**Background**

A university laboratory studies how people with severe paralysis can drive by thought. It needs a thought-controlled powered wheelchair: the rider's EEG picks a direction, and a computer with cameras steers round obstacles. Two chairs are built a year.

**Goals**

- Carry a rider of 136 kg, with hips up to 400 mm wide. Bear 950 N on the front end of one armrest.
- Reach 8 km/h on the level. Climb and hold on ramps of 7.5 degrees, up to 10 m long. Cross door thresholds of 20 mm.
- Turn round in a corridor 1.6 m wide, drive straight through a 750 mm door opening, and fit a lift car 1.4 m deep.
- On one charge, drive 10 km and run the research equipment (95 W at 12 V) for 3 hours.
- Let the rider get in from the front or the side without tools.
- Let the chair be pushed by hand without power.
- Stay drivable by hand if the computer fails. Rider and attendant must each be able to cut the drives.

**Constraints**

- 24 V supply, about 700 W rated for drives and equipment together.
- At most 160 kg without rider, for a 300 kg platform lift.
- Equipment to be carried:
  - a stereo camera, 277 x 42 x 37 mm, 0.5 kg, facing forward at least 0.8 m up
  - a spherical camera, 1.2 kg, with its lenses at least 1.3 m up
  - a touch screen, 376 x 240 x 36 mm, 2.2 kg, VESA 75, facing the rider
  - a computer, 165 x 165 x 50 mm, 1.3 kg, VESA 100
- Use indoors and on dry paved paths.
- The maker has a university workshop for machining, fabrication and electronics, and local job shops for casting, moulding, printing, sheet metal, gear cutting, upholstery and finishing.

The designer's answer:

**What the ramp and the corridor ask**

I start with mass. My budget is 128 kg, but the pieces as drawn add up to about 142 kg, so I calculate with that. With the rider it makes 278 kg, or 2,727 N. On 7.5 degrees the weight pulls back with 2,727 x sin 7.5 = 356 N, and rolling at a coefficient of 0.02 adds 54 N. Two drive wheels of 178 mm radius then need 410 x 0.178 / 2 = 36 Nm each. On the level it is 5 Nm.

The corridor settles the layout. The footplates end 681 mm ahead of the drive axle, with their outer corners 183 mm from the centre line. Turning about the middle of that axle, the corner sweeps a radius of at most 705 mm, so the chair turns in 1.41 m. A rear-wheel drive with its axle 250 mm further back would need 1.9 m. So the drive wheels stand in the middle, with casters at both ends.

**Drives beside the batteries**

The batteries fill a bay 240 mm wide between the chassis plates. Between plate and tyre 117 mm remain, and a motor with its brake cover is 184 mm long, so it can't lie across the chair in line with the wheel. I lay it fore and aft and turn the corner with a worm.

A single-start worm on this diameter has a lead angle of 5.1 degrees. At a standing friction of 0.1 it would lock, and the chair could not be pushed. Four starts give 19.7 degrees. Four starts on 32 teeth make 8 to 1, and a spur pair of 19 and 57 teeth makes the rest of 24 to 1.

The motor gives 0.84 Nm rated and 3.1 Nm at the power module's 55 A. At 80% efficiency that is 16 and 60 Nm at the wheel. The ramp's 36 Nm lies between them, so it is a short-time load: 10 m at half speed takes about 8 s. The 3 Nm brake holds 3 x 24 = 72 Nm, against 32 Nm from the weight alone.

At 60 Nm the spur teeth carry 1,400 N, about 190 MPa at the root. The gear's key sees 7.1 kN on 40 mm2, or 176 MPa. I estimate that a drive tyre carries up to 1,040 N. It acts 86 mm outside the axle bearing, which gives 113 MPa in the 20 mm axle. At rest that bearing, a 6204, sees 2.5 kN. A bump that doubles the load, with 600 N sideways at the tread, brings it to (2.1 x 147 + 0.6 x 178) / 61.4 = 6.8 kN, just over its static rating of about 6.6 kN, so this is a weak spot to be tested, and the cover needs a 6304 of about 7.8 kN there. Axle, gears and worm are 42CrMo4. The throated bronze worm wheel is bought.

The tyres are foam filled, so they can't go flat, but they can't be levered over a flange either. Each rim is therefore split, and its inner ring clamps the tyre.

**A box for 34 kg of lead**

Two 12 V, 55 Ah batteries hold 1,320 Wh. Ten kilometres take 54 N x 10 km = 150 Wh, or about 250 Wh at 60% efficiency. Three hours of equipment take about 320 Wh.

The side plates are 5 mm S355, and the tray and deck between them are 3 mm S235, all welded into a box. Lifting the batteries out upward would mean removing the seat. Instead they slide out forward as one strapped pack, behind a bolted gate.

**Keeping the drive tyres loaded**

On a rigid base of six wheels, the front and rear casters would bridge the foot of a ramp and lift the drive tyres. So each caster has a sprung arm. The spring gives 149 N/mm, and three turns of its threaded post preload it by 4.5 mm, or 670 N. Through the 60 and 160 mm levers, a front caster then takes about 250 N before it lifts. A damper inside the spring takes the end stop.

The front casters lift 31 mm and the rear ones 52 mm. The front ones meet thresholds first, so each hangs on two links, which keep its swivel within about 3 degrees of upright. A single arm does at the rear, where the swivel tilts by up to 10 degrees. At the front stop the leg rests stay about 27 mm off the floor. With hanger tubes 10 mm longer it would be 17 mm, and they could catch a 20 mm threshold and stop the chair dead.

**Seat and armrests**

The armrests flip up for a side transfer. With 950 N on the pad, 25 mm behind its tip, the heel presses on its stop pin with 950 x 358 / 64 = 5.3 kN. At that pin the back post bends with 950 x 0.371 = 352 Nm. With a 5 mm wall, the 25 mm tube reaches about 280 MPa at the pin's hole, against 355 MPa yield. A 2 mm wall would reach 475 MPa. The 2 mm arm tube is weaker: at its rear pad-screw hole, 950 x 0.267 = 254 Nm gives about 315 MPa.

For entry from the front, the footplates fold and the leg rests lift out once a ball-lock pin is pulled. Screen and stereo camera share a front frame, which lifts out of two sockets after two hand knobs are screwed out. The spherical camera stands on a mast behind the backrest, next to the computer.

Hard braking tips the chair forward and could throw a paralysed rider. A lap belt therefore rises at 45 degrees from the seat rails, where it shares the rearmost bolts of the backrest's angle plates. A chest strap, looped round the back posts below their upper bar, keeps the trunk off the screen. Both are 38 mm wide and open at a buckle in front.

**Who is in command**

An interface board turns the computer's commands into joystick voltages through a watchdog relay. If the computer hangs, the relay drops, the chair stops, and the joystick alone drives it. Two latching stop buttons, one at the rider's left hand and one behind the backrest, sit in series with the main contactor's coil. A switch at each brake release lever keeps the module from driving a chair in freewheel.

Each battery has a 100 A fuse on its post, and one 80 A breaker serves both. The motor leads are 6 mm2. The hand control's cable climbs the right back post and leaves a slack loop for the armrest to flip. The 8 A charge current has its own pair in that cable and passes no circuit board.

**Made in twos**

At two chairs a year, no metal or hard plastic part justifies a mould or a casting pattern. Sheet parts are laser-cut and bent, with an inner radius of 3 mm in the 3 mm sheet. Gear cases, links and clamps are milled from 6061, with their bearing seats open to a straight tool. Plastic covers and housings are laser-sintered PA12, mostly with walls of 2.2 to 3 mm.

The frames are welded and coated first. Each arm is pinned over its slack spring, and the preload is set afterwards. The gearboxes are built on the bench and then bolted on from outside. Then come electrics, batteries, wheels, seat, research equipment and leg rests. For service, the battery pack comes out after the leg rests, the front cover, the plug, the gate and two thrust screws.

**Check against the brief**

- Rider of 136 kg: to be tested by proof load. Hips of 400 mm: the 440 mm cushion and the 492 mm between the side panels suffice, but the backrest's bolsters stand only 372 mm apart at their crests. They must be cut back at hip height, and the fit is then to be tested.
- 950 N on an armrest: to be tested. The post holds by calculation, but the arm tube has only a tenth in hand and needs a 3 mm wall.
- 8 km/h: met by gearing, 3,430 / 24 = 143 rpm or 9.6 km/h.
- Ramp: torque and brake suffice by calculation. Grip is to be tested.
- 20 mm threshold: to be tested. I estimate 25 mm as about the most.
- Corridor: met, 1.41 of 1.6 m. Door: met, 640 of 750 mm with the casters trailing. Lift car: met, 1.18 of 1.4 m.
- One charge: about 570 of 1,320 Wh by calculation, to be tested.
- Entry without tools from the front, pushing by hand, hand driving and two stops: provided, to be tried with riders. Entry from the side is still obstructed, as told below.
- 24 V and 700 W: met, two motors of 300 W output and 95 W of equipment make 695 W.
- Mass: about 142 kg against 160, to be weighed.
- Camera heights: met, lenses at 0.88 and 1.46 m against 0.8 and 1.3 m. Screen and computer fit their VESA patterns, and the screen faces the rider.
- Indoors and dry paved paths: not shown yet, a loaded run over paving has to prove frame and mast.

Some weak spots stay open. The gearmotors are bolted rigidly to the chassis and the front casters can't drop, so at the foot of a ramp the drive tyres keep only about half their load. If they slip in the grip test, the casters need softer springs. The preload must suit the rider: three turns for 136 kg, two for 75 kg, one for 50 kg. Too much lets the wheels spin there. A start at full torque pitches the chair onto its damped rear stop, and hard braking tips it onto the front one. The power module's acceleration and braking must be limited to prevent both in normal driving. How lap belt and chest strap fit is to be tried with riders. A caster swung square reaches nearly 400 mm from the centre line, so the chair must line up before a door. The leg rests lift out but don't swing aside. A side transfer has to pass the EEG receiver's post at the left front or, on the right, the screen's coiled cable. The post needs a hand knob instead of its set screw and an open clip instead of its cable tie. The coiled cable and the stereo camera's lead inside it each need a plug at the back post.

design.py (build123d, millimetres) builds the pieces and their assembly, and ends with product, the parts list, where each made piece names the folder of its shop programs. Its other words: bodies: what moves as one, the first standing still; joins: how the copies of a body hold; joints: a tree, each at 0 in the pose drawn; stops: copies that meet at the end of a range; loops: pins that close a linkage; couples: gears, screws, belts and cables; followers: pushed along until they touch; rolls: how it runs on the floor; springs: their two ends; cables: drawn only; order: each copy with the way it comes from, and how far; show: about six seconds of the product at work; along: threaded on before the wire is fixed; carries: the load of its use; yearly: how many are made in a year; spec: the ratings, loads, sizes and flows of such a product; drives: what moves each axis; tools: tool points with their payload. Part 1 of 5:

FILE: design.py
"""Thought-controlled powered wheelchair: mid-wheel-drive base, rehab seat and the research equipment on it.

x is the rider's left, y the rear, z up; the origin lies on the floor between the drive wheels.
Of each pair, copy 1 is the right one. Corners count front right, front left, rear right, rear left.
"""

from functools import cache
from math import acos, asin, atan, atan2, cos, degrees, hypot, pi, radians, sin, tan

from build123d import *


SIDES = (-1, 1)
CORNERS = ((-1, -1), (1, -1), (-1, 1), (1, 1))
TRIPOD = 6.35  # 1/4-20, ISO 1222
PITCH = {3: 0.5, 4: 0.7, 5: 0.8, 6: 1, TRIPOD: 1.27, 7: 0.75, 8: 1.25, 10: 1.5, 12: 1.75, 16: 1.5, 22: 1}
CLEAR = {3: 3.4, 4: 4.5, 5: 5.5, 6: 6.6, 8: 9}
BEARINGS = {  # bore, outside, width, outside of the inner ring
    "608": (8, 22, 7, 12.5), "6001": (12, 28, 8, 17.1), "6002": (15, 32, 9, 20.4),
    "6003": (17, 35, 10, 22.8), "6201": (12, 32, 10, 18.4), "6204": (20, 47, 14, 28.6), "6901": (12, 24, 6, 15.8)}
WALL, TUBE_R, THICK_WALLS = 2, 3, {"Seat rail": 3, "Back post": 5}  # wall and corner of tube; the thick ones bear the rider's weight on one footplate or armrest
K5, M7, N7 = 0.01, 0.01, 0.02  # a journal over its bearing's bore; a seat under its bearing in the gearbox, whose bearings have C3 clearance, and in a swivel
SLIP, LEAD_IN, RIBS, STRETCH = 0.2, 0.5, 0.08, 0.975  # play round drawn tube and bar; chamfer at the mouth of a seat; a plug over its tube; rubber's bore over its seat
SLEEVE_D, BRAZE_GAP = {6: 10, 8: 12}, 0.1  # brazed through a tube where a bolt would crush it
CLINCH = {4: (5.4, 7.9, 2), 5: (6.4, 8.7, 2), 6: (8.75, 11, 4)}  # self-clinching nuts: hole, outside, height
CORD, CORD_GROOVE = 2, (24.8, 2.7)  # O-rings 24 x 2 and 28 x 2; the groove of the first in a bore of 28: root and width


def polar(r, angle, centre=(0, 0)):
    return (centre[0] + r * cos(radians(angle)), centre[1] + r * sin(radians(angle)))


def ring_of(r, count, start=0):
    return [polar(r, start + 360 * k / count) for k in range(count)]


def grid(x, y):
    return [(-x, -y), (x, -y), (x, y), (-x, y)]


# ---- Drive wheel; heights run outward from the chassis side
TYRE_R, TYRE_W, WHEEL_Z, TREAD_BLOCKS, SIDEWALL_RIB = 178, 76, 155, 64, (246, 33.5)
BEAD_D, BEAD_W, RIM_D, RIM_LIP = 203, 54, 228, 5  # 8 inch rim of a 3.00-8 tyre
RIM_IN, RIM_SPLIT, RIM_OUT = WHEEL_Z - BEAD_W // 2 - RIM_LIP, 135, WHEEL_Z + BEAD_W // 2 + RIM_LIP
SPOKES, SPOKE_FACE, SPOKE_BACK, DISH_FLOOR, DISH_D = 5, 182, 163, 175, 82
BARREL_D, WELL_D, WINDOW_R, WINDOW_ROOT, WINDOW_HALF, WINDOW_ROUND = 180, 194, 89, 55, 27, 6
HUB_IN, HUB_OUT, HUB_PILOT, HUB_FLANGE = 118, 167, 36, 10
RIM_BOLTS, RING_SCREWS, RING_TAP = ring_of(29, SPOKES), ring_of(95.5, SPOKES), 10

# ---- Gearbox, 24 : 1; x to the rear, y up, z outward from the chassis side
SPUR_M, PINION_TEETH, GEAR_TEETH, SPUR_BACKLASH = 1.5, 19, 57, 0.12
WORM_M, WORM_STARTS, WHEEL_TEETH, WORM_R, WORM_BACKLASH = 2, 4, 32, 11.2, 0.3  # DIN 3976: axial module 2 on a diameter of 22.4
WORM_WHEEL_R, WORM_LEAD = WORM_M * WHEEL_TEETH / 2, WORM_STARTS * pi * WORM_M
LEAD_ANGLE = degrees(atan(WORM_LEAD / (2 * pi * WORM_R)))
COUNTER_ANGLE = 200
COUNTER = polar(SPUR_M * (PINION_TEETH + GEAR_TEETH) / 2, COUNTER_ANGLE)
WORM_Y, WORM_Z = COUNTER[1] - WORM_R - WORM_WHEEL_R, 42
CASE_T, CASE_FLOOR, CASE_WALL, GEAR_ROOM, WHEEL_ROOM, CASE_BOTTOM = 62, 13, 11, 46, 38, -90
CASE_FRONT, CASE_REAR = COUNTER[0] - WHEEL_ROOM - CASE_WALL, GEAR_ROOM + CASE_WALL
CHAMBER_HALF, CHAMBER_Y, CHAMBER_FLOOR, SCREW_ROW = 30, -79, 26, CASE_BOTTOM + CASE_WALL / 2
GASKET_T, COVER_Z, COVER_T, COUNTER_BOSS, AXLE_BOSS = 0.5, CASE_T + 0.4, 6, 14, 23
GEAR_SPAN, PINION_SPAN, WHEEL_SPAN = (16, 32), (15, 33), (34, 50)
SCREW_LINE = CASE_WALL / 2
MOUNT_HOLES = [*(polar(GEAR_ROOM + SCREW_LINE, a) for a in (0, 55, 110)), polar(WHEEL_ROOM + SCREW_LINE, 175, COUNTER), (-80, SCREW_ROW), (35, SCREW_ROW)]  # through cover and case
COVER_HOLES = [polar(GEAR_ROOM + SCREW_LINE, 82), polar(WHEEL_ROOM + SCREW_LINE, 112, COUNTER), (-25, SCREW_ROW), (GEAR_ROOM + SCREW_LINE, -32)]
DOWELS = [polar(GEAR_ROOM + SCREW_LINE, 27), (-55, SCREW_ROW)]
CASE_TAPS, DOWEL_HOLE, DOWEL_SLIP = {4: 12, 5: 12}, (11, 13), 5.03  # depths; reamed and drilled depth; the hole in cover and side plate
DOWEL_SLOT = (7, 5.06)  # in the side plate the first dowel places the case, and the second, in this slot, only keeps it from turning
DOWEL_LINE = degrees(atan2(DOWELS[0][1] - DOWELS[1][1], DOWELS[0][0] - DOWELS[1][0]))
KEY, KEY_SEAT, KEYWAY = 5, 3, 2.3  # DIN 6885
GEAR_KEY, WHEEL_KEY, HUB_KEY = (29.5, 25), (47, 20), (141, 40)  # middle and length
GEAR_HUB_TOP, END_FLOAT = 45, 0.2  # both shafts have this float, whatever the gasket gives
# Along the worm, from its middle toward the motor
WORM_HALF, WORM_SHOULDER, WORM_NOSE, WORM_TAIL, FLATS, FLAT_L = 18, 32, -56, 75, 8, 15
WORM_FRONT, WORM_REAR = CASE_FRONT - COUNTER[0], CASE_REAR - COUNTER[0]
TUNNEL_D, COUPLING_L, CAP_T, CAP_SCREWS = 28, 34, 11, grid(14.5, 17)
WORM_SEAL, MOTOR_SHAFT, FLAT_PLAY = (11, 26, 7), 10, 0.25  # the flats of both shafts are so much under the coupling's, which they enter blind
FRONT_BORES = ((32, -WORM_SHOULDER), (29, WORM_SHOULDER - 1))  # diameter and end: for the thrust bearing and the worm
REAR_BORES = ((TUNNEL_D, 50), (WORM_SEAL[1], 41), (24, WORM_SHOULDER - 1))  # for the coupling, the seal and the tail bearing, which floats
ADAPTER, ADAPTER_T, ADAPTER_SCREWS, TIE_BOLTS = 80, 12, grid(13, 21), grid(32.5, 32.5)
MOTOR_D, MOTOR_L, MOTOR_LUG, MOTOR_PILOT, BRAKE_L, ENCODER_L, BRAKE_COVER_L = 80, 128, 110, 30, 32, 14, 56
BRAKE_SCREWS, ENCODER_SCREWS, BRAKE_COVER_SCREWS = ring_of(30, 3, 30), ring_of(16, 2, 90), ring_of(30, 2)
LEVER_AT, LEVER_SWING, MOTOR_GLAND = (0, 36, 14), 15, 86
RELEASE_SWITCH, SWITCH_AT, SWITCH_SCREWS, BRAKE_PORT = (12, 20, 11), (0, 45, 30), ((-10, 0), (10, 0)), (0, 24, BRAKE_COVER_L)

# ---- Chassis
SIDE_X, SIDE_T, CHASSIS_HALF, CHASSIS_LOW, CHASSIS_TOP = 125, 5, 150, 76, 345
TRAY_T, DECK_LIP, BAY = 3, 32, SIDE_X - SIDE_T
GATE_HALF, GATE_H, GATE_FOOT, GATE_SCREWS = 106, 30, 26, ((-60, -166), (60, -166))  # the angle that shuts the battery bay
BATTERY, BATTERY_Y, TERMINAL = (229, 138, 208), 73, (88, 45)  # group 22NF
TERMINAL_FUSE, TERMINAL_H, STRAP = (24, 24, 16), 6, (25, 1.5, 170)  # the strap's width, thickness and height
CONNECTOR_AT, CONNECTOR_WINDOW = (0, 115), (34, 14)  # in the deck's lip
BATTERY_FRAME_T, BATTERY_PAD, PAD_FLOOR = 4, (30, 9), 7  # a screw in the deck, locked a quarter turn past touching, presses on a pad that is stuck to each battery
SHROUD_Z, SHROUD_WALL, SHROUD_SCREWS = (CHASSIS_LOW + CHASSIS_TOP) / 2, 3, [(x, y + 3) for x, y in grid(96, 117)]
SHROUD_ROWS = ((0, 246, 267, 14), (22, 245, 264, 20), (42, 238, 255, 28), (55, 222, 238, 32), (62, 192, 206, 32))  # depth, width, height, corner
# On the rear wall, from its middle
MODULE_AT, MODULE_SCREWS = (0, -48), grid(88, 35)
BREAKER_AT, CONTACTOR_AT, FUSES_AT, SWITCHGEAR_SCREWS, GROMMET_AT = (-52, 58), (52, 58), (-77, 22), ((-30, 0), (30, 0)), (0, 100)
CROSS_TUBE, CROSS_Y = (30, 20), 135
BEAM, BEAM_H, BEAM_X, BEAM_FRONT, BEAM_REAR = 30, 50, 200, -190, 265
BEAM_MIDDLE, BEAM_Z = CHASSIS_TOP + BEAM_H / 2, CHASSIS_TOP + BEAM_H - BEAM / 2

# ---- Suspension; u runs outward along each splayed arm from its top pivot, heights from the floor
SPLAY, TOWER_AT = 25, (174, 157)
TOP_PIVOT, LOW_PIVOT, HEAD_TOP_PIVOT, HEAD_LOW_PIVOT = (0, 298), (0, 234), (160, 250), (161, 200)
FRONT_SWIVEL, REAR_SWIVEL = 219, 240
LINK_W, LINK_ROUND, FORK_GAP, CHEEK_T, PIN_D, BUSH_D, BUSH_L, BUSH_FLANGE = 36, 4, 40, 5, 10, 14, 12, 1.6
PIN_HOLE = PIN_D + 0.02
TOWER_LOW, TOWER_TOP, TOWER_FRONT, TOWER_BACK = 208, 335, 22, -57
SPRING_U, TAIL_END, TAIL_LOW, TAIL_TOP, BUFFER_D, BUFFER_H = -60, -72, 300, 320, 20, 15
# Each spring is preloaded by three turns of its post for a rider of 136 kg, two for 75 kg and one for 50 kg: more takes the weight off the drive tyres
SPRING_D, SPRING_WIRE, SPRING_COILS, SPRING_FREE, SPRING_PRELOAD, SPRING_PILOT = 38, 7, 5.5, 79, 4.5, 23  # 149 N/mm, ends ground, shot-peened
SPRING_FITTED = SPRING_FREE - SPRING_PRELOAD
BALL_R, BALL_H, BALL_BASE, BALL_PIN, TAIL_HOLE = 10, 6.5, 18, (8.03, 10), (8, 12)  # the stud under each arm's tail
SEAT_GAP, SEAT_FLANGE, SEAT_PILOT, SEAT_BORE = 3, 3, 4, 5  # the spring's upper seat, which rocks on that stud
POST_FLANGE, POST_H, TOMMY_HOLES = 7, 18, (6, 4, 7)  # its lower seat; count, diameter and depth
DAMPER_D, DAMPER_L, DAMPER_ROD, DAMPER_STROKE = 16, 88, 8, 12
LIFT, REAR_LIFT = 11, 10  # of the arms: 31 and 52 mm at the casters; at full lift the leg rests stay 27 mm off the floor
LOW_LIFT, HEAD_NOD = 11.1, 14.1  # of the lower link, and of the head against the upper link, as they follow
HEAD_W, HEAD_LOW, HEAD_NOSE_TOP, HEAD_SLOPE, HEAD_SLOT, HEAD_CAP_T = 50, 170, 236, 21, -38, 5
REAR_HEAD_TOP, STEM_SPAN, HEAD_SCREW_Z = 234, 26, 240.5
CASTER_R, CASTER_W, CASTER_SEAT, TRAIL = 76, 50, 104, 45
FORK_T, CROWN_T, FORK_IN, FORK_UNDER, FORK_HALF = 5, 8, 58, 155, 19
CASTER_YAW = (42, 23, 0, 0)
CASTER_BEARING_Z = 15

# ---- Seat; its own frame lies on top of the rails and tips back
SEAT_Z, SEAT_TILT = 478, 4
RAIL, RAIL_X, RAIL_FRONT, RAIL_REAR = 25, 232.5, -255, 240
RAIL_IN, RAIL_OUT = RAIL_X - RAIL / 2, RAIL_X + RAIL / 2
SEAT_TUBES, PAN_SCREW_X, PAN_T, TAPE_T = (-217, -20, 130), 180, 3, 3
BRACKETS_Y, BRACKET_T, BRACKET_BOLTS = (-89, 80), 5, (-22, 22)
RECEIVER_Y, RECEIVER_L, RECEIVER_BOLTS = RAIL_FRONT - RAIL / 2, 95, (-23, -78)
GUSSET, GUSSET_T = (60, 55), 5  # under the rail, behind the receiver
BLOCK_Y, BLOCK_BOLTS, ACCESSORY_X = SEAT_TUBES[0], (-24, 24), 262.5
CLOTH = 1
# Rows of the pads: along, half width, height of the bolsters, height between them
CUSHION_ROWS = ((-250, 216, 90, 84), (-190, 219, 101, 95), (-110, 219, 98, 86), (0, 219, 88, 68), (90, 219, 85, 62), (163, 216, 82, 64))
BACK_ROWS = ((120, 209, 96, 56), (175, 213, 152, 62), (235, 213, 176, 66), (300, 213, 166, 60), (360, 213, 136, 54),
             (420, 213, 100, 50), (475, 212, 74, 48), (512, 201, 60, 47), (538, 179, 50, 45))
PIPING_D, PIPING_SPAN, FRONT_PIPING = 4, (160, 480), (85, (120, 420))
PAD_CORNER, PAD_END, PAD_FLAT = 27, 22, 0.4
POST_Y, RECLINE, POST_D, POST_L, POST_BEND, HANDLE_L, GRIP_L = 208, 9, 25, 505, 50, 155, 102
POST_START, POST_BOLTS, ANGLE_BOLTS, PLATE_T = 4, (30, 95), (165, 225), 5
BARS, BAR, SHELL_T, SHELL_BOLT_X, RACK_BOLT_X = (180, 400), 20, 3, 175, 90
ARM_Z, ARM_FRONT, ARM_REAR, PAD_SCREWS, PANEL_SCREWS = 250.5, -150, 256, (-90, 130), (-130, 20, 170)
# Each armrest flips up past centre, against its post; the pivot lies ahead of the post, and the stop on it
ARM_PIVOT_AHEAD, ARM_STOP_H, ARM_STOP_D, ARM_FLIP = 30, 210, 10, 101
ARM_LUG_T, ARM_PLATE_T, ARM_BOSS_X, ARM_BOSS_L = 8, 4, 248, 28
ARM_PAD, PANEL_T = (-162, 205, 58, 30), 4  # front, rear, width, height
PANEL = ((-158, 262, 6), (-153, 185, 25), (-5, 66, 45), (66, 100, 40), (108, 168, 40), (195, 182, 10), (195, 262, 6))
BELT_W, BELT_T, BELT_ROUND, BELT_HOLE, BUCKLE = 38, 1.5, 100, 12, (60, 12, 44)  # the bolt's hole lies so far from the lap belt's rear edge, which passes the angle plate's next bolt
LAP_BELT = ((RAIL_IN, -14), (RAIL_IN, 58), (RAIL_IN + 8, 300))  # the outer face of its left half, from the bolt; it leans out past the cushion
CHEST_STRAP, CHEST_TOP = ((RAIL_IN, 3), (RAIL_IN, 330)), 374  # the same, from the posts; its upper edge, under the back bar and clear of a flipped armrest

# ---- Leg rests, in the seat's frame
HANGER_D, HANGER_Z, HANGER_KNEE, HANGER_LEAN, HANGER_BEND, HANGER_END = 25, 15.5, -385, 12.5, 70, -430
HANGER_POST_L, LOCK_PIN_D, LOCK_PIN_L = 70, 8, 33  # a leg rest lifts out when its pin is pulled
BRACE_Z, BRACE_T, HINGE_Z, HINGE_D, KNUCKLE_Y, KNUCKLE_L, KNUCKLE_R = -90, 3, -380, 16, -493, 80, 14
FOOT_TOP, FOOT_T, FOOT_FLIP, KNUCKLE_SCREWS = -408, 16, 93, ((-26, 18), (-26, 62), (-2, 40))  # inward of the hinge, and along it
# From the hinge: outward, and forward of the knuckle's rear face
FOOTPLATE = ((-12.5, -25, 3), (-12.5, 6, 5), (10, 6, 3), (10, 80, 12), (-50, 160, 90), (-228, 160, 70), (-228, -60, 35), (-130, -60, 80))

# ---- Front frame, in the seat's frame
UPRIGHT, UPRIGHT_X, UPRIGHT_Y, SOCKET_LOW, SOCKET_TOP, SOCKET_PLATE_T = 20, 197.5, -320, -118, 80, 10
KINK_Z, UPRIGHT_LEAN, UPRIGHT_L, UPRIGHT_PIN_Z = 95, 15, 270, 55
STUB_Y = UPRIGHT_Y - (RAIL - 2 * WALL - UPRIGHT) / 2  # its knob draws it against the socket's front wall
STUB_LOW = RECEIVER_BOLTS[0] + SLEEVE_D[6] / 2  # it stands on the socket's upper sleeve
CROSSBAR_AT = (-232, 835)  # from the floor
STEREO, STEREO_AT, LENS_PITCH, STEREO_SCREW_X = (277, 42, 37), (-244, 864), 120, 75
SCREEN, SCREEN_AT, SCREEN_TILT, VESA = (376, 240, 36), (-231, 413), 29, 75  # VESA 75
SCREEN_SOCKET, STEREO_SOCKET = (-SCREEN[0] / 2, 100, -SCREEN[2] / 2), (-110, STEREO[1] / 2, 10)
SCREEN_COVERS = ((64, 126, 22, 90, 7), (128, 126, 92, 96, 4), (-87, 98, 36, 40, 8))  # on its back: socket strip, panel and hatch; middle, size and height
CRADLE_T, CRADLE_BAND, CRADLE_KNOB = 3, (12, 72), (45, 21)  # up the screen, and ahead of its back
FRICTION_WASHER, KNOB_STUD = (6.4, 34, 1), 12  # a knob on the left, and on the right a low screw that leaves the joystick room, hold the screen's tilt with 20 Nm

# ---- Hand control, blue box and the equipment behind the backrest
MOUNT_D, MOUNT_Z, MOUNT_REAR, MOUNT_FRONT, ROD_D, ROD_Y, ROD_LOW, ROD_TOP = 22, 220, 185, -234, 16, -252, 57, 327
ROD_FLAT, STALK_SOCKET = 6, 10  # from the axis: a flat keys each rod in its clamp and in the case that it carries
POD_AT, POD_TILT, POD_WALL = (-266, 340), 20, 2.5
POD_ROWS = ((8, 24, -14, 36, 14), (16, 32, -26, 46, 18), (34, 36, -44, 46, 20), (58, 37, -54, 40, 20), (84, 37, -46, 36, 18),
            (120, 38, -35, 33, 16), (156, 39, -26, 31, 16), (178, 35, -19, 25, 15), (188, 25, -12, 15, 11))  # along, half width, bottom, top, corner
STICK_AT, STICK_SCREWS, STICK_SWING = (44, 0, 48), ring_of(23, 4, 45), 18
KEYPAD_AT, KEYPAD, POD_SCREWS = (128, 0, 34), (76, 46, 2), ((82, -27), (82, 27), (166, -27), (166, 27))
POD_BOARD, POD_BOARD_AT, POD_BOARD_HOLES = (84, 42), (124, 0, -2), grid(38, 17)
POD_PLUGS = {"bus": (-36, 6.5), "command": (-36, -7), "inhibit": (-27, -3), "joystick": (-24, 16), "dial": (-24, -16), "keypad": (33, 0)}
DIAL_AT, CHARGER_AT, POD_PORT = (46, -38, -14), (118, 0, -41), (54, 0, -56)
CHARGER_D, CHARGER_HOLE, CHARGER_LATCH, CHARGER_BARB = 24, 24.4, (4, 1.5, 12), 0.5  # its latches' width, thickness and depth of root; their catch behind the wall
BUS_AT, BUS_SHELF, BUS_PLAY = (POD_PORT[0], 10, -17), (28, 9), 0.3  # the bus socket's seat; its shelf's width, and reach past the socket's axis; play a side
BUS_BODY, BUS_BACK, BUS_BARB, BUS_NOSE, BUS_GRIP, BUS_PITCH = (16, 12, 12), 12, 0.8, (13, 9, 10), (14, 10, 10), 4.2  # two rows of three poles
POLE_D, POLE_TOP, STALK_LOW, BOX_Z = 22, 176, 120, 274
BLUE_BOX, BLUE_BOX_AT, BOX_WALL, BOX_LID = (148, 66, 47), (202, -198), 2.5, 3
BLUE_RIB, BLUE_RIB_PITCH, BLUE_BAND = (2, 0.8), 16, (20, 3)  # width and height; the band's lower edge and width
RIDER_STOP_AT, BLUE_SOCKETS, EEG_RECEIVER, EEG_AT = (-10, 23), ((36, 10), (56, 10)), (54, 30, 14), (-13, -13)
RACK, RACK_T, RACK_H = (390, 250), 3, 290
COMPUTER, COMPUTER_AT, COMPUTER_SCREWS = (165, 165, 50), (-108, 0), grid(50, 50)  # VESA 100
COMPUTER_SOCKETS = (-50, -30, -10, 10, 30, 50)  # EEG receiver, screen, stereo camera, interface, 12 V, spherical camera
CONVERTER_AT, CONVERTER_SCREWS = (110, 62), ((-52, 0), (52, 0))
INTERFACE_BOX, INTERFACE_AT, INTERFACE_SCREWS = (146, 104, 62), (104, -40), ((-64, 0), (64, 0))
INTERFACE_BOARD, INTERFACE_HOLES, BOARD_T, BOARD_CORNER, BOARD_LIFT = (112, 80), grid(51, 35), 1.6, 2, 10
INTERFACE_PLUGS = {"12 V": (48, -24), "command": (37, -31), "right": (6, -31), "left": (21.5, -31), "coil": (-12, -31), "rider": (-24, -31), "stop": (0, 30), "USB": (-38, -14)}
INTERFACE_SOCKETS, SOCKET_PITCH, SOCKET_D, SOCKET_DEPTH, LEAD_PLUG_L = ("USB", "rider", "coil", "right", "left", "command", "12 V"), 18, 12, 10, 24
STOP_AT, PLUG_H = (30, 0), 6
MAST_D, MAST_CLAMPS, MAST_OFF, MAST_KNEE, MAST_BEND, MAST_L, CLAMP_SCREWS = 20, (-88, 88), 14, 190, 100, 440, (-15, 15)

SCREWS = {  # standard, thread, length; all that end in metal without a locknut are set with thread-locker
    "Mount bolt": ("ISO4762", 6, 75), "Cover screw": ("ISO4762", 5, 16), "Cap screw": ("ISO4762", 4, 20), "Adapter screw": ("ISO4762", 5, 16),
    "Tie bolt": ("ISO4762", 5, 120), "Brake screw": ("ISO4762", 4, 40), "Encoder screw": ("ISO4762", 3, 20), "Brake cover screw": ("ISO7380", 4, 30),
    "Rim bolt": ("ISO4017", 8, 20), "Ring screw": ("ISO4762", 5, 20), "Caster bolt": ("ISO7380", 8, 80), "Head cap screw": ("ISO7380", 4, 16),
    "Shroud screw": ("ISO7380", 5, 10), "Switchgear screw": ("ISO7380", 5, 10), "Gate screw": ("ISO7380", 5, 10), "Connector screw": ("ISO7380", 5, 10),
    "Terminal screw": ("ISO7380", 6, 20), "Switch screw": ("TAPPING", 2.9, 9.5), "Tilt screw": ("ISO7380", 6, 12),
    "Beam bolt": ("ISO7380", 8, 45), "Rail bolt": ("ISO7380", 8, 40), "Angle bolt": ("ISO7380", 8, 40), "Belt bolt": ("ISO7380", 8, 45), "Plate bolt": ("ISO7380", 6, 50),
    "Rack bolt": ("ISO7380", 6, 16), "Shell bolt": ("ISO7380", 6, 30), "Block bolt": ("ISO7380", 6, 40), "Hanger bolt": ("ISO7380", 6, 35),
    "Socket bolt": ("ISO7380", 6, 35), "Pan screw": ("TAPPING", 3.5, 13), "Panel screw": ("TAPPING", 3.5, 13), "Mount screw": ("ISO7380", 6, 65),
    "Pad screw": ("ISO7380", 6, 35), "Hinge screw": ("ISO7380", 8, 16), "Knuckle screw": ("ISO4762", 6, 20), "Camera screw": ("ISO7380", TRIPOD, 44.5),
    "Screen screw": ("ISO7380", 4, 10), "Rod screw": ("ISO7380", 6, 20), "Pod screw": ("TAPPING", 2.9, 19), "Stick screw": ("TAPPING", 2.9, 9.5),
    "Board screw": ("TAPPING", 2.9, 9.5), "Lid screw": ("TAPPING", 2.9, 9.5), "Computer screw": ("ISO7380", 4, 10), "Rack screw": ("ISO7380", 4, 8),
    "Clamp screw": ("ISO7380", 5, 12), "Set screw": ("ISO4026", 6, 8), "Battery screw": ("ISO4017", 6, 60), "Head screw": ("ISO7380", 4, 12)}
NUTS = {"Wheel nut": ("ISO7040", 12), "Stem nut": ("ISO7040", 12), "Worm nut": ("ISO7040", 10), "Caster nut": ("ISO7040", 8), "Buffer nut": ("ISO7040", 6),
        "Beam nut": ("ISO7040", 8), "Rail nut": ("ISO7040", 8), "Angle nut": ("ISO7040", 8), "Belt nut": ("ISO7040", 8), "Jam nut": ("ISO4032", 6)}
RACES = {"Axle bearing": "6204", "Axle tail bearing": "6003", "Pinion bearing": "6001", "Counter bearing": "6002", "Thrust bearing": "6201",
         "Worm bearing": "6901", "Stem bearing": "6001", "Caster bearing": "608"}

UP, DOWN = (Align.CENTER, Align.CENTER, Align.MIN), (Align.CENTER, Align.CENTER, Align.MAX)
X, Y, Z = Vector(1, 0, 0), Vector(0, 1, 0), Vector(0, 0, 1)


# ---------------------------------------------------------------- sketches and features that many pieces use

def at(point, z_dir=Z, x_dir=None):
    """A place whose z points along z_dir."""
    return Location(Plane(Vector(point), x_dir=x_dir, z_dir=z_dir))


def outline(points):
    """A face through (x, y) or (x, y, corner radius)."""
    corners, turns = [Vector(*p[:2]) for p in points], []
    for k, here in enumerate(corners):
        radius = points[k][2] if len(points[k]) > 2 else 0
        back, on = (corners[k - 1] - here).normalized(), (corners[(k + 1) % len(corners)] - here).normalized()
        half = radians(back.get_angle(on)) / 2
        reach = radius / tan(half)
        turns.append((here + back * reach, here + (back + on).normalized() * (radius / sin(half) - radius), here + on * reach) if radius else (here,))
    edges = [Edge.make_three_point_arc(*t) for t in turns if len(t) == 3]
    edges += [Edge.make_line(turns[k - 1][-1], t[0]) for k, t in enumerate(turns) if (turns[k - 1][-1] - t[0]).length > 1e-6]
    face = Face(Wire(edges))
    return face if face.normal_at().Z > 0 else -face


def belt(*circles):
    """The face that a belt round these circles (x, y, radius) encloses; they are listed anticlockwise."""
    touch = []
    for a, b in zip(circles, (*circles[1:], circles[0])):
        touch.append(degrees(atan2(b[1] - a[1], b[0] - a[0]) - acos((a[2] - b[2]) / hypot(b[0] - a[0], b[1] - a[1]))))
    edges = []
    for k, (a, b) in enumerate(zip(circles, (*circles[1:], circles[0]))):
        turn = (touch[k] - touch[k - 1]) % 360
        edges.append(Edge.make_three_point_arc(*(polar(a[2], touch[k - 1] + turn * f, a) for f in (0, 0.5, 1))))
        edges.append(Edge.make_line(polar(a[2], touch[k], a), polar(b[2], touch[k], b)))
    return Face(Wire(edges))


def half_section(*points):
    """The face that a round piece is revolved from: (diameter, z) or (diameter, z, corner radius)."""
    return Plane.XZ * outline([(p[0] / 2, *p[1:]) for p in points])


def sleeve_section(bore, outside, length, edge=0.3):
    return half_section((bore, 0), (outside - 2 * edge, 0), (outside, edge), (outside, length - edge), (outside - 2 * edge, length), (bore, length))


def cord_groove(root, middle):
    """An O-ring's groove round a spigot: 20% squeeze, 73% full."""
    low, high = middle - CORD_GROOVE[1] / 2, middle + CORD_GROOVE[1] / 2
    return half_section((root, low), (root + 2 * CORD, low), (root + 2 * CORD, high), (root, high))


def box_section(width, height, wall=WALL):
    with BuildSketch() as section:
        RectangleRounded(width, height, TUBE_R - WALL + wall)
        RectangleRounded(width - 2 * wall, height - 2 * wall, TUBE_R - WALL, mode=Mode.SUBTRACT)
    return section.sketch


def pipe_section(plane, diameter, wall=WALL):
    with BuildSketch(plane) as section:
        Circle(diameter / 2)
        Circle(diameter / 2 - wall, mode=Mode.SUBTRACT)
    return section.sketch


def bent_section(points, thickness, radius):
    """A bent sheet seen from its end: points follow the outer face and turn left at each bend."""
    corners = [Vector(*p) for p in points]
    left = [Z.cross((b - a).normalized()) for a, b in zip(corners, corners[1:])]
    inner = [corners[0] + left[0] * thickness, *(c + (a + b) * (thickness / (1 + a.dot(b))) for c, a, b in zip(corners[1:], left, left[1:])), corners[-1] + left[-1] * thickness]
    rounded = lambda line, r: [(p.X, p.Y, r * (0 < k < len(line) - 1)) for k, p in enumerate(line)]
    return outline(rounded(corners, radius + thickness) + rounded(inner, radius)[::-1])


def gear_section(module, teeth, backlash):
    """Involute teeth of 20 degrees, the first on +x."""
    pitch_r, pressure = module * teeth / 2, radians(20)
    involute = lambda a: tan(a) - a
    half = lambda r: degrees((pi * module / 2 - backlash) / (2 * pitch_r) + involute(pressure) - involute(acos(min(pitch_r * cos(pressure) / r, 1))))
    return toothed([pitch_r + module * f for f in (-1.25, -0.8, -0.35, 0.1, 0.55, 1)], half, teeth)


def toothed(radii, half, count):
    """A toothed outline: half gives the half angle of a tooth at each of the radii."""
    edges, root, tip = [], radii[0], radii[-1]
    for middle in (360 * k / count for k in range(count)):
        rising, falling = ([Vector(*polar(r, middle + way * half(r))) for r in radii] for way in (-1, 1))
        edges += [Edge.make_spline(rising), Edge.make_three_point_arc(rising[-1], polar(tip, middle), falling[-1]), Edge.make_spline(falling[::-1]),
                  Edge.make_three_point_arc(falling[0], polar(root, middle + 180 / count), polar(root, middle + 360 / count - half(root)))]
    return Face(Wire(edges))


def sink(diameter, depth):
    """A flat-bottomed hole down from each current place."""
    Cylinder(diameter / 2, depth, align=DOWN, mode=Mode.SUBTRACT)


def lead_in(diameter):
    Cone(diameter / 2 - LEAD_IN, diameter / 2 + LEAD_IN, 2 * LEAD_IN, align=DOWN, mode=Mode.SUBTRACT)


def through_seat(diameter, points, low, high):
    """Reamed or bored holes along z, with a lead-in at both mouths."""
    for z, up in ((low, -Z), (high, Z)):
        with Locations([at((*p, z), up) for p in points]):
            sink(diameter, high - low)
            lead_in(diameter)


def tapped(thread, depth):
    """A blind tapped hole down from each current place, drilled three pitches deeper."""
    sink(thread, depth)
    sink(thread - PITCH[thread], depth + 3 * PITCH[thread])


def key_seat(shaft_d, key):
    """The cutter's room for a DIN 6885 key seat, on +x."""
    with BuildSketch(Plane((shaft_d / 2 - KEY_SEAT, 0, key[0]), x_dir=Z, z_dir=X)) as seat:
        SlotOverall(key[1], KEY)
    return seat.sketch


def keyway(bore):
    """A DIN 6885 keyway through a hub, on +x."""
    Box(bore / 2 + KEYWAY, KEY, 400, align=(Align.MIN, Align.CENTER, Align.CENTER), mode=Mode.SUBTRACT)


def handed(points, hand):
    return [(hand * p[0], *p[1:]) for p in points]


# ---------------------------------------------------------------- gearmotor

def case_outline(hand):
    corner = 3
    circles = [(0, 0, CASE_REAR), (*COUNTER, WHEEL_ROOM + CASE_WALL), (CASE_FRONT + corner, CASE_BOTTOM + corner, corner), (CASE_REAR - corner, CASE_BOTTOM + corner, corner)]
    return belt(*handed(circles, hand)[::hand])


def case_room(hand, chamber=True):
    """The room of the gears, with or without the worm's chamber."""
    with BuildSketch() as room:
        Circle(GEAR_ROOM)
        with Locations(handed([COUNTER], hand)):
            Circle(WHEEL_ROOM)
        if chamber:
            with Locations((hand * COUNTER[0], CHAMBER_Y)):
                RectangleRounded(2 * CHAMBER_HALF, COUNTER[1] - CHAMBER_Y, 11, align=(Align.CENTER, Align.MIN))
    return room.sketch


def worm_face(hand, along, way):
    """A place on the worm's axis in the case, facing the motor (1) or the front (-1)."""
    return at((hand * (COUNTER[0] + along), WORM_Y, WORM_Z), X * hand * way, Z)


REAR_MOUTHS = (WORM_REAR, *(end for _, end in REAR_BORES[:-1]))


def make_gear_case(hand):
    with BuildPart() as case:
        extrude(case_outline(hand), CASE_T, dir=Z)
        extrude(Plane.XY.offset(CASE_FLOOR) * case_room(hand, False), CASE_T, mode=Mode.SUBTRACT)
        extrude(Plane.XY.offset(CHAMBER_FLOOR) * case_room(hand), CASE_T, mode=Mode.SUBTRACT)
        for (x, y), race in (((0, 0), "Axle tail bearing"), (COUNTER, "Pinion bearing")):
            _, outside, width, ring = BEARINGS[RACES[race]]
            with Locations((hand * x, y, CASE_FLOOR)):
                sink(outside - M7, width)
                lead_in(outside)
                sink(round(ring) + 2, width + 0.5)
        with Locations(worm_face(hand, WORM_FRONT, -1)):
            for diameter, end in FRONT_BORES:
                sink(diameter, end - WORM_FRONT)
            lead_in(FRONT_BORES[0][0])
            with Locations(*CAP_SCREWS):
                tapped(4, CASE_TAPS[4])
        with Locations(worm_face(hand, WORM_REAR, 1)):
            for (diameter, end), mouth in zip(REAR_BORES, REAR_MOUTHS):
                sink(diameter, WORM_REAR - end)
                with Locations((0, 0, mouth - WORM_REAR)):
                    lead_in(diameter)
            with Locations(ADAPTER_SCREWS):
                tapped(5, CASE_TAPS[5])
        with Locations([(*p, CASE_T) for p in handed(COVER_HOLES, hand)]):
            tapped(5, CASE_TAPS[5])
        with Locations([at((*p, z), up) for p in handed(DOWELS, hand) for z, up in ((CASE_T, Z), (0, -Z))]):
            sink(5, DOWEL_HOLE[0])
            sink(4.8, DOWEL_HOLE[1])
        with Locations([(*p, CASE_T) for p in handed(MOUNT_HOLES, hand)]):
            sink(CLEAR[6], CASE_T)
    return case.part


AXLE_BOSS_D, SEAL_BOSS_D, COUNTER_BOSS_D, SEAL, COUNTER_RELIEF = 60, 56, 42, (28, 38, 7), (22, 10)


def cover_boss(hand):
    return belt((0, 0, AXLE_BOSS_D / 2), (hand * COUNTER[0], COUNTER[1], COUNTER_BOSS_D / 2))


def make_gear_cover(hand):
    with BuildPart() as cover:
        extrude(case_outline(hand), COVER_T, dir=Z)
        extrude(cover_boss(hand), COUNTER_BOSS, dir=Z)
        Cylinder(SEAL_BOSS_D / 2, AXLE_BOSS, align=UP)
        for (x, y), race, behind in (((0, 0), "Axle bearing", (SEAL[1], AXLE_BOSS)), (COUNTER, "Counter bearing", COUNTER_RELIEF)):
            _, outside, width, _ = BEARINGS[RACES[race]]
            with Locations(at((hand * x, y, 0), -Z)):
                sink(outside - M7, width)
                lead_in(outside)
                sink(*behind)
        with Locations((0, 0, AXLE_BOSS)):
            lead_in(SEAL[1])
        for places, diameter in ((COVER_HOLES, CLEAR[5]), (MOUNT_HOLES, CLEAR[6]), (DOWELS, DOWEL_SLIP)):
            with Locations(handed(places, hand)):
                Hole(diameter / 2, AXLE_BOSS)
    return cover.part


def make_gasket():
    with BuildPart() as gasket:
        with BuildSketch():
            add(case_outline(1))
            add(case_room(1), mode=Mode.SUBTRACT)
            with Locations(COVER_HOLES + DOWELS):
                Circle(CLEAR[5] / 2, mode=Mode.SUBTRACT)
            with Locations(MOUNT_HOLES):
                Circle(CLEAR[6] / 2, mode=Mode.SUBTRACT)
        extrude(amount=GASKET_T)
    return gasket.part


SLEEVE_Z = COVER_Z + BEARINGS[RACES["Axle bearing"]][2]  # the wheel nut clamps hub, sleeve and the bearing's inner ring against the axle's collar
AXLE = ((16, 3), (17 + K5, 3.5), (17 + K5, GEAR_HUB_TOP), (25, GEAR_HUB_TOP), (25, COVER_Z), (20 + K5, COVER_Z), (20 + K5, SLEEVE_Z - 0.4), (19.98, SLEEVE_Z - 0.4), (19.98, HUB_IN - 8),
        (16.98, HUB_IN - 1), (16.98, HUB_OUT - 3.5), (16, HUB_OUT - 3), (12, HUB_OUT - 3), (12, RIM_OUT - 2.5), (9, RIM_OUT - 1))


def make_axle():
    with BuildPart() as axle:
        revolve(half_section((0, AXLE[0][1]), *AXLE, (0, AXLE[-1][1])), Axis.Z)
        for key in (GEAR_KEY, HUB_KEY):
            extrude(key_seat(GEAR_BORE, key), KEY, mode=Mode.SUBTRACT)
    return axle.part


GEAR_BORE, WHEEL_BORE, SHAFT_FOOT = 17, 15, CASE_FLOOR + END_FLOAT
GEAR_HUB = ((23, SHAFT_FOOT), (23, CASE_FLOOR + 1), (30, CASE_FLOOR + 1), (30, GEAR_HUB_TOP))
GEAR_TIP, PINION_TIP = SPUR_M * (GEAR_TEETH + 2), SPUR_M * (PINION_TEETH + 2)


def make_output_gear():
    with BuildPart() as gear:
        extrude(Plane.XY.offset(GEAR_SPAN[0]) * gear_section(SPUR_M, GEAR_TEETH, SPUR_BACKLASH), GEAR_SPAN[1] - GEAR_SPAN[0], dir=Z)
        revolve(half_section((0, SHAFT_FOOT), *GEAR_HUB, (0, GEAR_HUB_TOP)), Axis.Z)
        through_seat(GEAR_BORE, [(0, 0)], SHAFT_FOOT, GEAR_HUB_TOP)
        keyway(GEAR_BORE)
    return gear.part


PINION_SHAFT = ((11, 5), (12 + K5, 5.5), (12 + K5, SHAFT_FOOT), (17, SHAFT_FOOT), (17, PINION_SPAN[0]), (PINION_TIP, PINION_SPAN[0]), (PINION_TIP, PINION_SPAN[1]),
                (20, PINION_SPAN[1]), (20, WHEEL_SPAN[0]), (15 + K5, WHEEL_SPAN[0]), (15 + K5, 70.5), (14, 71))


def make_pinion_shaft():
    with BuildPart() as shaft:
        revolve(half_section((0, PINION_SHAFT[0][1]), *((min(d, 20), z) for d, z in PINION_SHAFT if d != PINION_TIP), (0, PINION_SHAFT[-1][1])), Axis.Z)
        extrude(Plane.XY.offset(PINION_SPAN[0]) * gear_section(SPUR_M, PINION_TEETH, SPUR_BACKLASH), PINION_SPAN[1] - PINION_SPAN[0], dir=Z)
        extrude(key_seat(WHEEL_BORE, WHEEL_KEY), KEY, mode=Mode.SUBTRACT)
    return shaft.part


WORM_FLANK = tan(radians(20)) / cos(radians(LEAD_ANGLE))
WORM_WHEEL_TIP = WORM_M * (WHEEL_TEETH + 2.5)
WORM_WHEEL = ((WORM_WHEEL_TIP, WHEEL_SPAN[0]), (WORM_WHEEL_TIP, WHEEL_SPAN[1]), (28, WHEEL_SPAN[1]), (28, 59), (22, 59), (22, COVER_Z))


def worm_thread(r):
    """Half the thickness of the worm's thread at that radius, along its axis."""
    return WORM_LEAD / WORM_STARTS / 4 - (r - WORM_R) * WORM_FLANK


def wheel_gap(offset):
    """The gap that the worm's thread rolls out of its wheel, so far from the wheel's middle plane; it lies on +x."""
    centres = WORM_R + WORM_WHEEL_R
    root, top = centres - ((WORM_R + 1.2 * WORM_M) ** 2 - offset ** 2) ** 0.5, WORM_WHEEL_TIP / 2 + 0.2

    def flank(radius, side):
        angles = []
        for turn in (acos(root / radius) * k / 60 for k in range(-60, 61)):
            depth = centres - radius * cos(turn)
            along = side * (worm_thread(hypot(depth, offset)) + WORM_BACKLASH / 2) + WORM_LEAD * atan2(offset, depth) / (2 * pi)
            angles.append(side * (turn - (radius * sin(turn) - along) / WORM_WHEEL_R))
        return Vector(*polar(radius, side * degrees(max(angles))), WORM_Z + offset)

    low, high = ([flank(root + (top - root) * f, side) for f in (0, 0.1, 0.3, 0.5, 0.75, 1)] for side in SIDES)
    return Wire([Edge.make_spline(low), Edge.make_line(low[-1], high[-1]), Edge.make_spline(high[::-1]), Edge.make_line(high[0], low[0])])


def make_worm_wheel():
    """A stock wheel with throated teeth, which bear on the worm along a line: 100 MPa at the rated torque, 195 MPa at the peak."""
    half = (WHEEL_SPAN[1] - WHEEL_SPAN[0]) / 2 + 0.2
    gap = Solid.make_loft([wheel_gap(half * k / 3) for k in range(-3, 4)])
    with BuildPart() as wheel:
        revolve(half_section((0, WHEEL_SPAN[0]), *WORM_WHEEL, (0, COVER_Z)), Axis.Z)
        with Locations((0, 0, WORM_Z)):
            Torus(WORM_R + WORM_WHEEL_R, WORM_R - WORM_M, mode=Mode.SUBTRACT)
        with PolarLocations(0, WHEEL_TEETH, 180 / WHEEL_TEETH):
            add(gap, mode=Mode.SUBTRACT)
        through_seat(WHEEL_BORE, [(0, 0)], WHEEL_SPAN[0], COVER_Z)
        keyway(WHEEL_BORE)
    return wheel.part


# The tail steps down from bearing to seal to coupling, so that each passes freely to its seat
WORM_SHAFT = ((8, WORM_NOSE), (10, WORM_NOSE + 1), (10, -39.5), (11, -39.5), (12 + K5, -39), (12 + K5, -WORM_SHOULDER), (16, -WORM_SHOULDER),
              (16, WORM_SHOULDER - 1), (15, WORM_SHOULDER), (12 + K5, WORM_SHOULDER), (12 + K5, 38.5), (WORM_SEAL[0], 39.5), (WORM_SEAL[0], 51), (MOTOR_SHAFT, 53),
              (MOTOR_SHAFT, WORM_TAIL - 0.5), (MOTOR_SHAFT - 1, WORM_TAIL))


def make_worm():
    half = lambda r: worm_thread(r) / WORM_LEAD * 360
    threads = Plane.XY.offset(-WORM_HALF) * toothed([WORM_R + WORM_M * f for f in (-1.25, -0.8, -0.35, 0.1, 0.55, 1)], half, WORM_STARTS)
    with BuildPart() as worm:
        revolve(half_section((0, WORM_NOSE), *WORM_SHAFT, (0, WORM_TAIL)), Axis.Z)
        add(Solid.extrude_linear_with_rotation(threads, (0, 0, -WORM_HALF), Z * 2 * WORM_HALF, 2 * WORM_HALF / WORM_LEAD * 360))
        with Locations([(0, s * (FLATS - FLAT_PLAY / 2), WORM_TAIL) for s in SIDES]):
            Box(20, FLATS, FLAT_L, align=DOWN, mode=Mode.SUBTRACT)
    return worm.part


CAP_SPIGOT = -WORM_SHOULDER - BEARINGS[RACES["Thrust bearing"]][2] - WORM_FRONT
WORM_CAP = ((55, -CAP_T), (56, 0.5 - CAP_T), (56, 0), (31.95, 0), (31.95, CAP_SPIGOT - 0.5), (31, CAP_SPIGOT))
CAP_ROOM, CAP_CORD = (25, 3 - CAP_T), (CORD_GROOVE[0] + 4, 3)  # the O-ring's root and middle


def make_worm_cap():
    with BuildPart() as cap:
        revolve(half_section((0, -CAP_T), *WORM_CAP, (CAP_ROOM[0], CAP_SPIGOT), CAP_ROOM, (0, CAP_ROOM[1])), Axis.Z)
        revolve(cord_groove(*CAP_CORD), Axis.Z, mode=Mode.SUBTRACT)
        with Locations(*CAP_SCREWS):
            Hole(CLEAR[4] / 2, CAP_T)
    return cap.part


ADAPTER_PILOT, ADAPTER_HOLE, ADAPTER_RECESS, ADAPTER_COUNTERBORE = (TUNNEL_D - 0.05, 3), 14, 4, (10, 6)


def adapter_outline():
    return outline([(*p, 7) for p in grid(ADAPTER / 2, ADAPTER / 2)])


def make_motor_adapter():
    with BuildPart() as adapter:
        extrude(adapter_outline(), ADAPTER_T)
        Cylinder(ADAPTER_PILOT[0] / 2, ADAPTER_PILOT[1], align=DOWN)
        with Locations((0, 0, ADAPTER_T)):
            CounterBoreHole(ADAPTER_HOLE / 2, MOTOR_PILOT / 2, ADAPTER_RECESS)
            lead_in(MOTOR_PILOT)
            with Locations(ADAPTER_SCREWS):
                CounterBoreHole(CLEAR[5] / 2, ADAPTER_COUNTERBORE[0] / 2, ADAPTER_COUNTERBORE[1])
            with Locations(TIE_BOLTS):
                Hole(5 / 2)
    return adapter.part


def make_motor():
    """Magnet housing between two end bells, with lugs for the tie bolts and four brush caps."""
    with BuildPart() as motor:
        revolve(half_section((10.2, -3), (MOTOR_PILOT - 0.05, -3), (MOTOR_PILOT - 0.05, 0), (MOTOR_D, 0), (MOTOR_D, 18), (77, 18), (77, 96), (MOTOR_D, 96), (MOTOR_D, MOTOR_L - 3),
                             (75, MOTOR_L - 3), (75, MOTOR_L), (10.2, MOTOR_L), (10.2, 115), (50, 115), (50, 96), (55, 96), (55, 12), (10.2, 12)), Axis.Z)
        for low, high in ((0, 12), (98, MOTOR_LUG)):
            with BuildSketch(Plane.XY.offset(low)):
                with PolarLocations(41, 4, 45):
                    SlotOverall(21, 11)
            extrude(amount=high - low)
        with Locations(TIE_BOLTS):
            Hole(CLEAR[5] / 2, MOTOR_L)
        with Locations([at((*polar(MOTOR_D / 2, a), 108), (*polar(1, a), 0)) for a in range(0, 360, 90)]):
            sink(16, 2)
            Box(12, 1.5, 7, mode=Mode.SUBTRACT)
        with Locations(at((0, MOTOR_D / 2 + 4, MOTOR_GLAND), Y)):
            Cylinder(8, 8, align=DOWN)
        with Locations([(*p, MOTOR_L) for p in BRAKE_SCREWS]):
            sink(4, 10)
    return motor.part


MOTOR_Z = WORM_REAR + ADAPTER_T
SHAFT_NOSE = WORM_TAIL + COUPLING_L - 2 * FLAT_L - MOTOR_Z

def make_armature():
    """The motor is ordered with the flats of its shaft cut like the worm's."""
    tail = MOTOR_L + BRAKE_L + ENCODER_L - 3
    with BuildPart() as armature:
        revolve(half_section((0, SHAFT_NOSE), (10, SHAFT_NOSE), (10, 16), (44, 16, 6), (44, 28), (54, 28), (54, 82), (44, 82), (44, 94, 6), (28, 94), (28, 113), (10, 113), (10, tail), (0, tail)), Axis.Z)
        with Locations([(0, s * (FLATS - FLAT_PLAY / 2), SHAFT_NOSE) for s in SIDES]):
            Box(20, FLATS, FLAT_L, align=UP, mode=Mode.SUBTRACT)
    return armature.part


def make_coupling():
    with BuildPart() as coupling:
        revolve(sleeve_section(6, 25, COUPLING_L, 1), Axis.Z)
        for low in (0, COUPLING_L - FLAT_L - 1):
            with BuildSketch(Plane.XY.offset(low)):
                Circle(MOTOR_SHAFT / 2 + 0.02)
                Rectangle(20, FLATS + 0.04, mode=Mode.INTERSECT)
            extrude(amount=FLAT_L + 1, mode=Mode.SUBTRACT)
    return coupling.part


def make_brake():
    """Friction plate, room for the disc, pressure plate and potted coil."""
    with BuildPart() as brake:
        revolve(half_section((14, 0), (72, 0), (72, BRAKE_L), (14, BRAKE_L), (14, 9.2), (53, 9.2), (53, 2.8), (14, 2.8)), Axis.Z)
        with Locations(BRAKE_SCREWS):
            Hole(CLEAR[4] / 2, BRAKE_L)
        for thread, places in ((3, ENCODER_SCREWS), (4, BRAKE_COVER_SCREWS)):
            with Locations([(*p, BRAKE_L) for p in places]):
                sink(thread, 8)
        with Locations(LEVER_AT):
            Box(10.4, 12, 14, mode=Mode.SUBTRACT)
    return brake.part


def make_brake_lever():
    with BuildPart() as lever:
        Cylinder(5, 10, rotation=(0, 90, 0))
        Cylinder(2.5, 44, rotation=(-90, 0, 0), align=UP)
        with Locations((0, 48, 0)):
            Sphere(8)
    return lever.part


def make_encoder():
    with BuildPart() as encoder:
        revolve(half_section((11, 0), (42, 0), (42, ENCODER_L, 2), (0, ENCODER_L), (0, 12), (26, 12), (26, 3), (11, 3)), Axis.Z)
        with Locations(ENCODER_SCREWS):
            Hole(CLEAR[3] / 2, ENCODER_L)
    return encoder.part


SWITCH_PAD = at(SWITCH_AT, Y, X)


def make_brake_cover():
    """Slips over the motor's rear spigot; the release lever leaves by its slot, and the leads by its end."""
    inside = BRAKE_COVER_L - BOX_WALL
    with BuildPart() as cover:
        revolve(half_section((0, -2.5), (MOTOR_D, -2.5), (MOTOR_D, BRAKE_COVER_L, 5), (0, BRAKE_COVER_L)), Axis.Z)
        with Locations(SWITCH_PAD):
            Box(30, RELEASE_SWITCH[1], 12, align=DOWN)
            with Locations(*SWITCH_SCREWS):
                sink(PLASTIC_PILOT, 12)
        revolve(half_section((0, -2.5), (75.6, -2.5), (75.6, inside, 3), (0, inside)), Axis.Z, mode=Mode.SUBTRACT)
        with Locations([(*p, BRAKE_L) for p in BRAKE_COVER_SCREWS]):
            Cylinder(5, BRAKE_COVER_L - BRAKE_L - 1, align=UP)
            Hole(CLEAR[4] / 2, BRAKE_COVER_L)
        with Locations((0, MOTOR_D / 2, -3)):
            Box(12, 12, LEVER_AT[2] + 9, align=UP, mode=Mode.SUBTRACT)
        with Locations(BRAKE_PORT):
            sink(PORT_D, BOX_WALL)
    return cover.part


def make_release_switch():
    """The lever holds its plunger in by 1.5 mm, and its contact shut, only while the brake can act; the plunger stands pressed."""
    with BuildPart() as switch:
        add(flanged_unit(RELEASE_SWITCH, SWITCH_SCREWS, 3, 2))
        with Locations(at((0, SWITCH_AT[2] - LEVER_AT[2] - 2.5, 7), Y)):
            Cylinder(1.5, 5, align=DOWN)
    return switch.part


# ---------------------------------------------------------------- drive wheel

HUB = ((33, HUB_IN), (34, HUB_IN + 0.5), (34, SPOKE_BACK - HUB_FLANGE), (75, SPOKE_BACK - HUB_FLANGE), (76, SPOKE_BACK - HUB_FLANGE + 0.5), (76, SPOKE_BACK),
       (HUB_PILOT - 0.05, SPOKE_BACK), (HUB_PILOT - 0.05, HUB_OUT - 0.5), (HUB_PILOT - 1, HUB_OUT))


def make_hub():
    with BuildPart() as hub:
        revolve(half_section((0, HUB_IN), *HUB, (0, HUB_OUT)), Axis.Z)
        through_seat(GEAR_BORE, [(0, 0)], HUB_IN, HUB_OUT)
        keyway(GEAR_BORE)
        with Locations([(*p, SPOKE_BACK) for p in RIM_BOLTS]):
            sink(8, HUB_FLANGE)
    return hub.part


RIM_OUTSIDE = ((BEAD_D - 2, RIM_SPLIT), (BEAD_D, RIM_SPLIT + 1), (BEAD_D, RIM_OUT - RIM_LIP), (RIM_D, RIM_OUT - RIM_LIP), (RIM_D, RIM_OUT, 3))
RIM_FACE = ((WELL_D + 12, RIM_OUT), (WELL_D, SPOKE_FACE), (DISH_D + 6, SPOKE_FACE), (DISH_D - 4, DISH_FLOOR), (HUB_PILOT, DISH_FLOOR))


def rim_window(turn):
    """One of the five U-shaped windows between the spokes."""
    with BuildSketch() as window:
        add(outline([polar(WINDOW_R + 20, turn - WINDOW_HALF), polar(WINDOW_R + 20, turn + WINDOW_HALF),
                     (*polar(WINDOW_ROOT + 2, turn + 16), 14), (*polar(WINDOW_ROOT + 2, turn - 16), 14)]))
        Circle(WINDOW_R, mode=Mode.INTERSECT)
        fillet([v for v in window.vertices() if abs(hypot(v.X, v.Y) - WINDOW_R) < 0.01], 7)
    return window.sketch


WINDOW_TURNS = [360 * (k + 0.5) / SPOKES for k in range(SPOKES)]


def make_rim():
    with BuildPart() as rim:
        revolve(half_section(*RIM_OUTSIDE, *RIM_FACE, (HUB_PILOT, SPOKE_BACK + LEAD_IN), (HUB_PILOT + 2 * LEAD_IN, SPOKE_BACK), (BARREL_D, SPOKE_BACK), (BARREL_D, RIM_SPLIT)), Axis.Z)
        for turn in WINDOW_TURNS:
            extrude(Plane.XY.offset(SPOKE_BACK) * rim_window(turn), RIM_OUT - SPOKE_BACK, dir=Z, mode=Mode.SUBTRACT)
        face = max(rim.faces().filter_by_position(Axis.Z, SPOKE_FACE - 0.1, SPOKE_FACE + 0.1), key=lambda f: len(f.inner_wires()))
        fillet([e for w in face.inner_wires() if w.bounding_box().center().length > SPOKE_FACE + 1 for e in w.edges()], WINDOW_ROUND)
        with Locations([(*p, DISH_FLOOR) for p in RIM_BOLTS]):
            sink(CLEAR[8], DISH_FLOOR - SPOKE_BACK)
        with Locations([at((*p, RIM_SPLIT), -Z) for p in RING_SCREWS]):
            tapped(5, RING_TAP)
    return rim.part


RING = ((RIM_D, RIM_IN, 3), (RIM_D, RIM_IN + RIM_LIP), (BEAD_D, RIM_IN + RIM_LIP), (BEAD_D, RIM_SPLIT), (BARREL_D - 0.1, RIM_SPLIT), (BARREL_D - 0.1, RIM_SPLIT + 2.5), (BARREL_D - 1, RIM_SPLIT + 3))
RING_BORE = 172


def make_rim_ring():
    """The split rim's inner flange, which clamps the foam-filled tyre."""
    with BuildPart() as ring:
        revolve(half_section((RING_BORE, RIM_IN), *RING, (RING_BORE, RIM_SPLIT + 3)), Axis.Z)
        with Locations([(*p, RIM_SPLIT) for p in RING_SCREWS]):
            sink(CLEAR[5], RIM_SPLIT - RIM_IN)
    return ring.part


def make_tyre():
    """A smooth casing with four rows of blocks on it; the outer rows run over the shoulders."""
    half = [(STRETCH * BEAD_D, BEAD_W / 2), (RIM_D + 1, BEAD_W / 2), (RIM_D + 6, 32, 4), (280, TYRE_W / 2 + 1, 100), (2 * TYRE_R - 18, 31, 16), (2 * TYRE_R - 9, 8)]
    shoulder = [(TYRE_R - 0.8, 16.5), (TYRE_R - 4, 27), (TYRE_R - 11, 34), (TYRE_R - 26, 37.4), (TYRE_R - 27, 30), (TYRE_R - 12, 16.5)]
    rib = [(TYRE_R, 1.5), (TYRE_R - 0.5, 13.5), (TYRE_R - 10, 13.5), (TYRE_R - 10, 1.5)]
    with BuildPart() as tyre:
        revolve(half_section(*half, *((p[0], -p[1], *p[2:]) for p in half[::-1])), Axis.Z)
        with Locations([(0, 0, s * SIDEWALL_RIB[1]) for s in SIDES]):
            Torus(SIDEWALL_RIB[0] / 2, 1.5)
        blocks = [Rot(Z=180 * (2 * k + shift + (s > 0)) / TREAD_BLOCKS) * Solid.extrude(Plane.XZ.offset(-width / 2) * outline([(r, s * z) for r, z in row]), -Y * width)
                  for row, width, shift in ((shoulder, 11.5, 0), (rib, 14, 1)) for s in SIDES for k in range(TREAD_BLOCKS)]
        add(Compound(blocks))
    return tyre.part


# ---------------------------------------------------------------- chassis

SIDE_PLATE = ((-CHASSIS_HALF, CHASSIS_LOW, 6), (CHASSIS_HALF, CHASSIS_LOW, 6), (CHASSIS_HALF, CHASSIS_TOP, 2), (-CHASSIS_HALF, CHASSIS_TOP, 2))


def dowel_slot():
    """It points at the other dowel, and so takes up any error in their distance."""
    with BuildSketch() as slot:
        with Locations((DOWELS[1][0], TYRE_R + DOWELS[1][1])):
            SlotOverall(*DOWEL_SLOT, rotation=DOWEL_LINE)
    return slot.sketch


def make_side_plate():
    with BuildPart() as plate:
        with BuildSketch():
            add(outline(SIDE_PLATE))
            for places, diameter in ((MOUNT_HOLES, 6), (DOWELS[:1], DOWEL_SLIP)):
                with Locations([(x, TYRE_R + y) for x, y in places]):
                    Circle(diameter / 2, mode=Mode.SUBTRACT)
            add(dowel_slot(), mode=Mode.SUBTRACT)
        extrude(amount=SIDE_T)
    return plate.part


TRAY = ((-CHASSIS_HALF - GATE_FOOT, CHASSIS_LOW), (CHASSIS_HALF, CHASSIS_LOW), (CHASSIS_HALF, CHASSIS_TOP))
BAY_FLOOR = CHASSIS_LOW + TRAY_T
GATE = ((TRAY[0][0], BAY_FLOOR), (TRAY_T - CHASSIS_HALF, BAY_FLOOR), (TRAY_T - CHASSIS_HALF, CHASSIS_LOW + GATE_H))
DECK = ((CHASSIS_HALF - TRAY_T, CHASSIS_TOP), (-CHASSIS_HALF, CHASSIS_TOP), (-CHASSIS_HALF, CHASSIS_TOP - DECK_LIP))
SWITCHGEAR = [(MODULE_AT[0] + x, MODULE_AT[1] + z) for x, z in MODULE_SCREWS] + [(a[0] + x, a[1] + z) for a in (BREAKER_AT, CONTACTOR_AT, FUSES_AT) for x, z in SWITCHGEAR_SCREWS]
GROMMET_D = 32


def end_wall(end, x, z):
    """A place on the front (-1) or rear (1) face of the chassis."""
    return at((x, end * CHASSIS_HALF, SHROUD_Z + z), Y * end, X * -end)


TRAY_NUTS = [end_wall(1, *p) for p in SHROUD_SCREWS + SWITCHGEAR] + [Pos(*p, BAY_FLOOR) for p in GATE_SCREWS]
CONNECTOR = end_wall(-1, *CONNECTOR_AT)
DECK_NUTS = [end_wall(-1, *p) for p in SHROUD_SCREWS[2:]] + [CONNECTOR * Pos(*p) for p in SWITCHGEAR_SCREWS]
GATE_NUTS, PAD_NUTS = [end_wall(-1, *p) for p in SHROUD_SCREWS[:2]], [Pos(0, e * BATTERY_Y, CHASSIS_TOP) for e in SIDES]
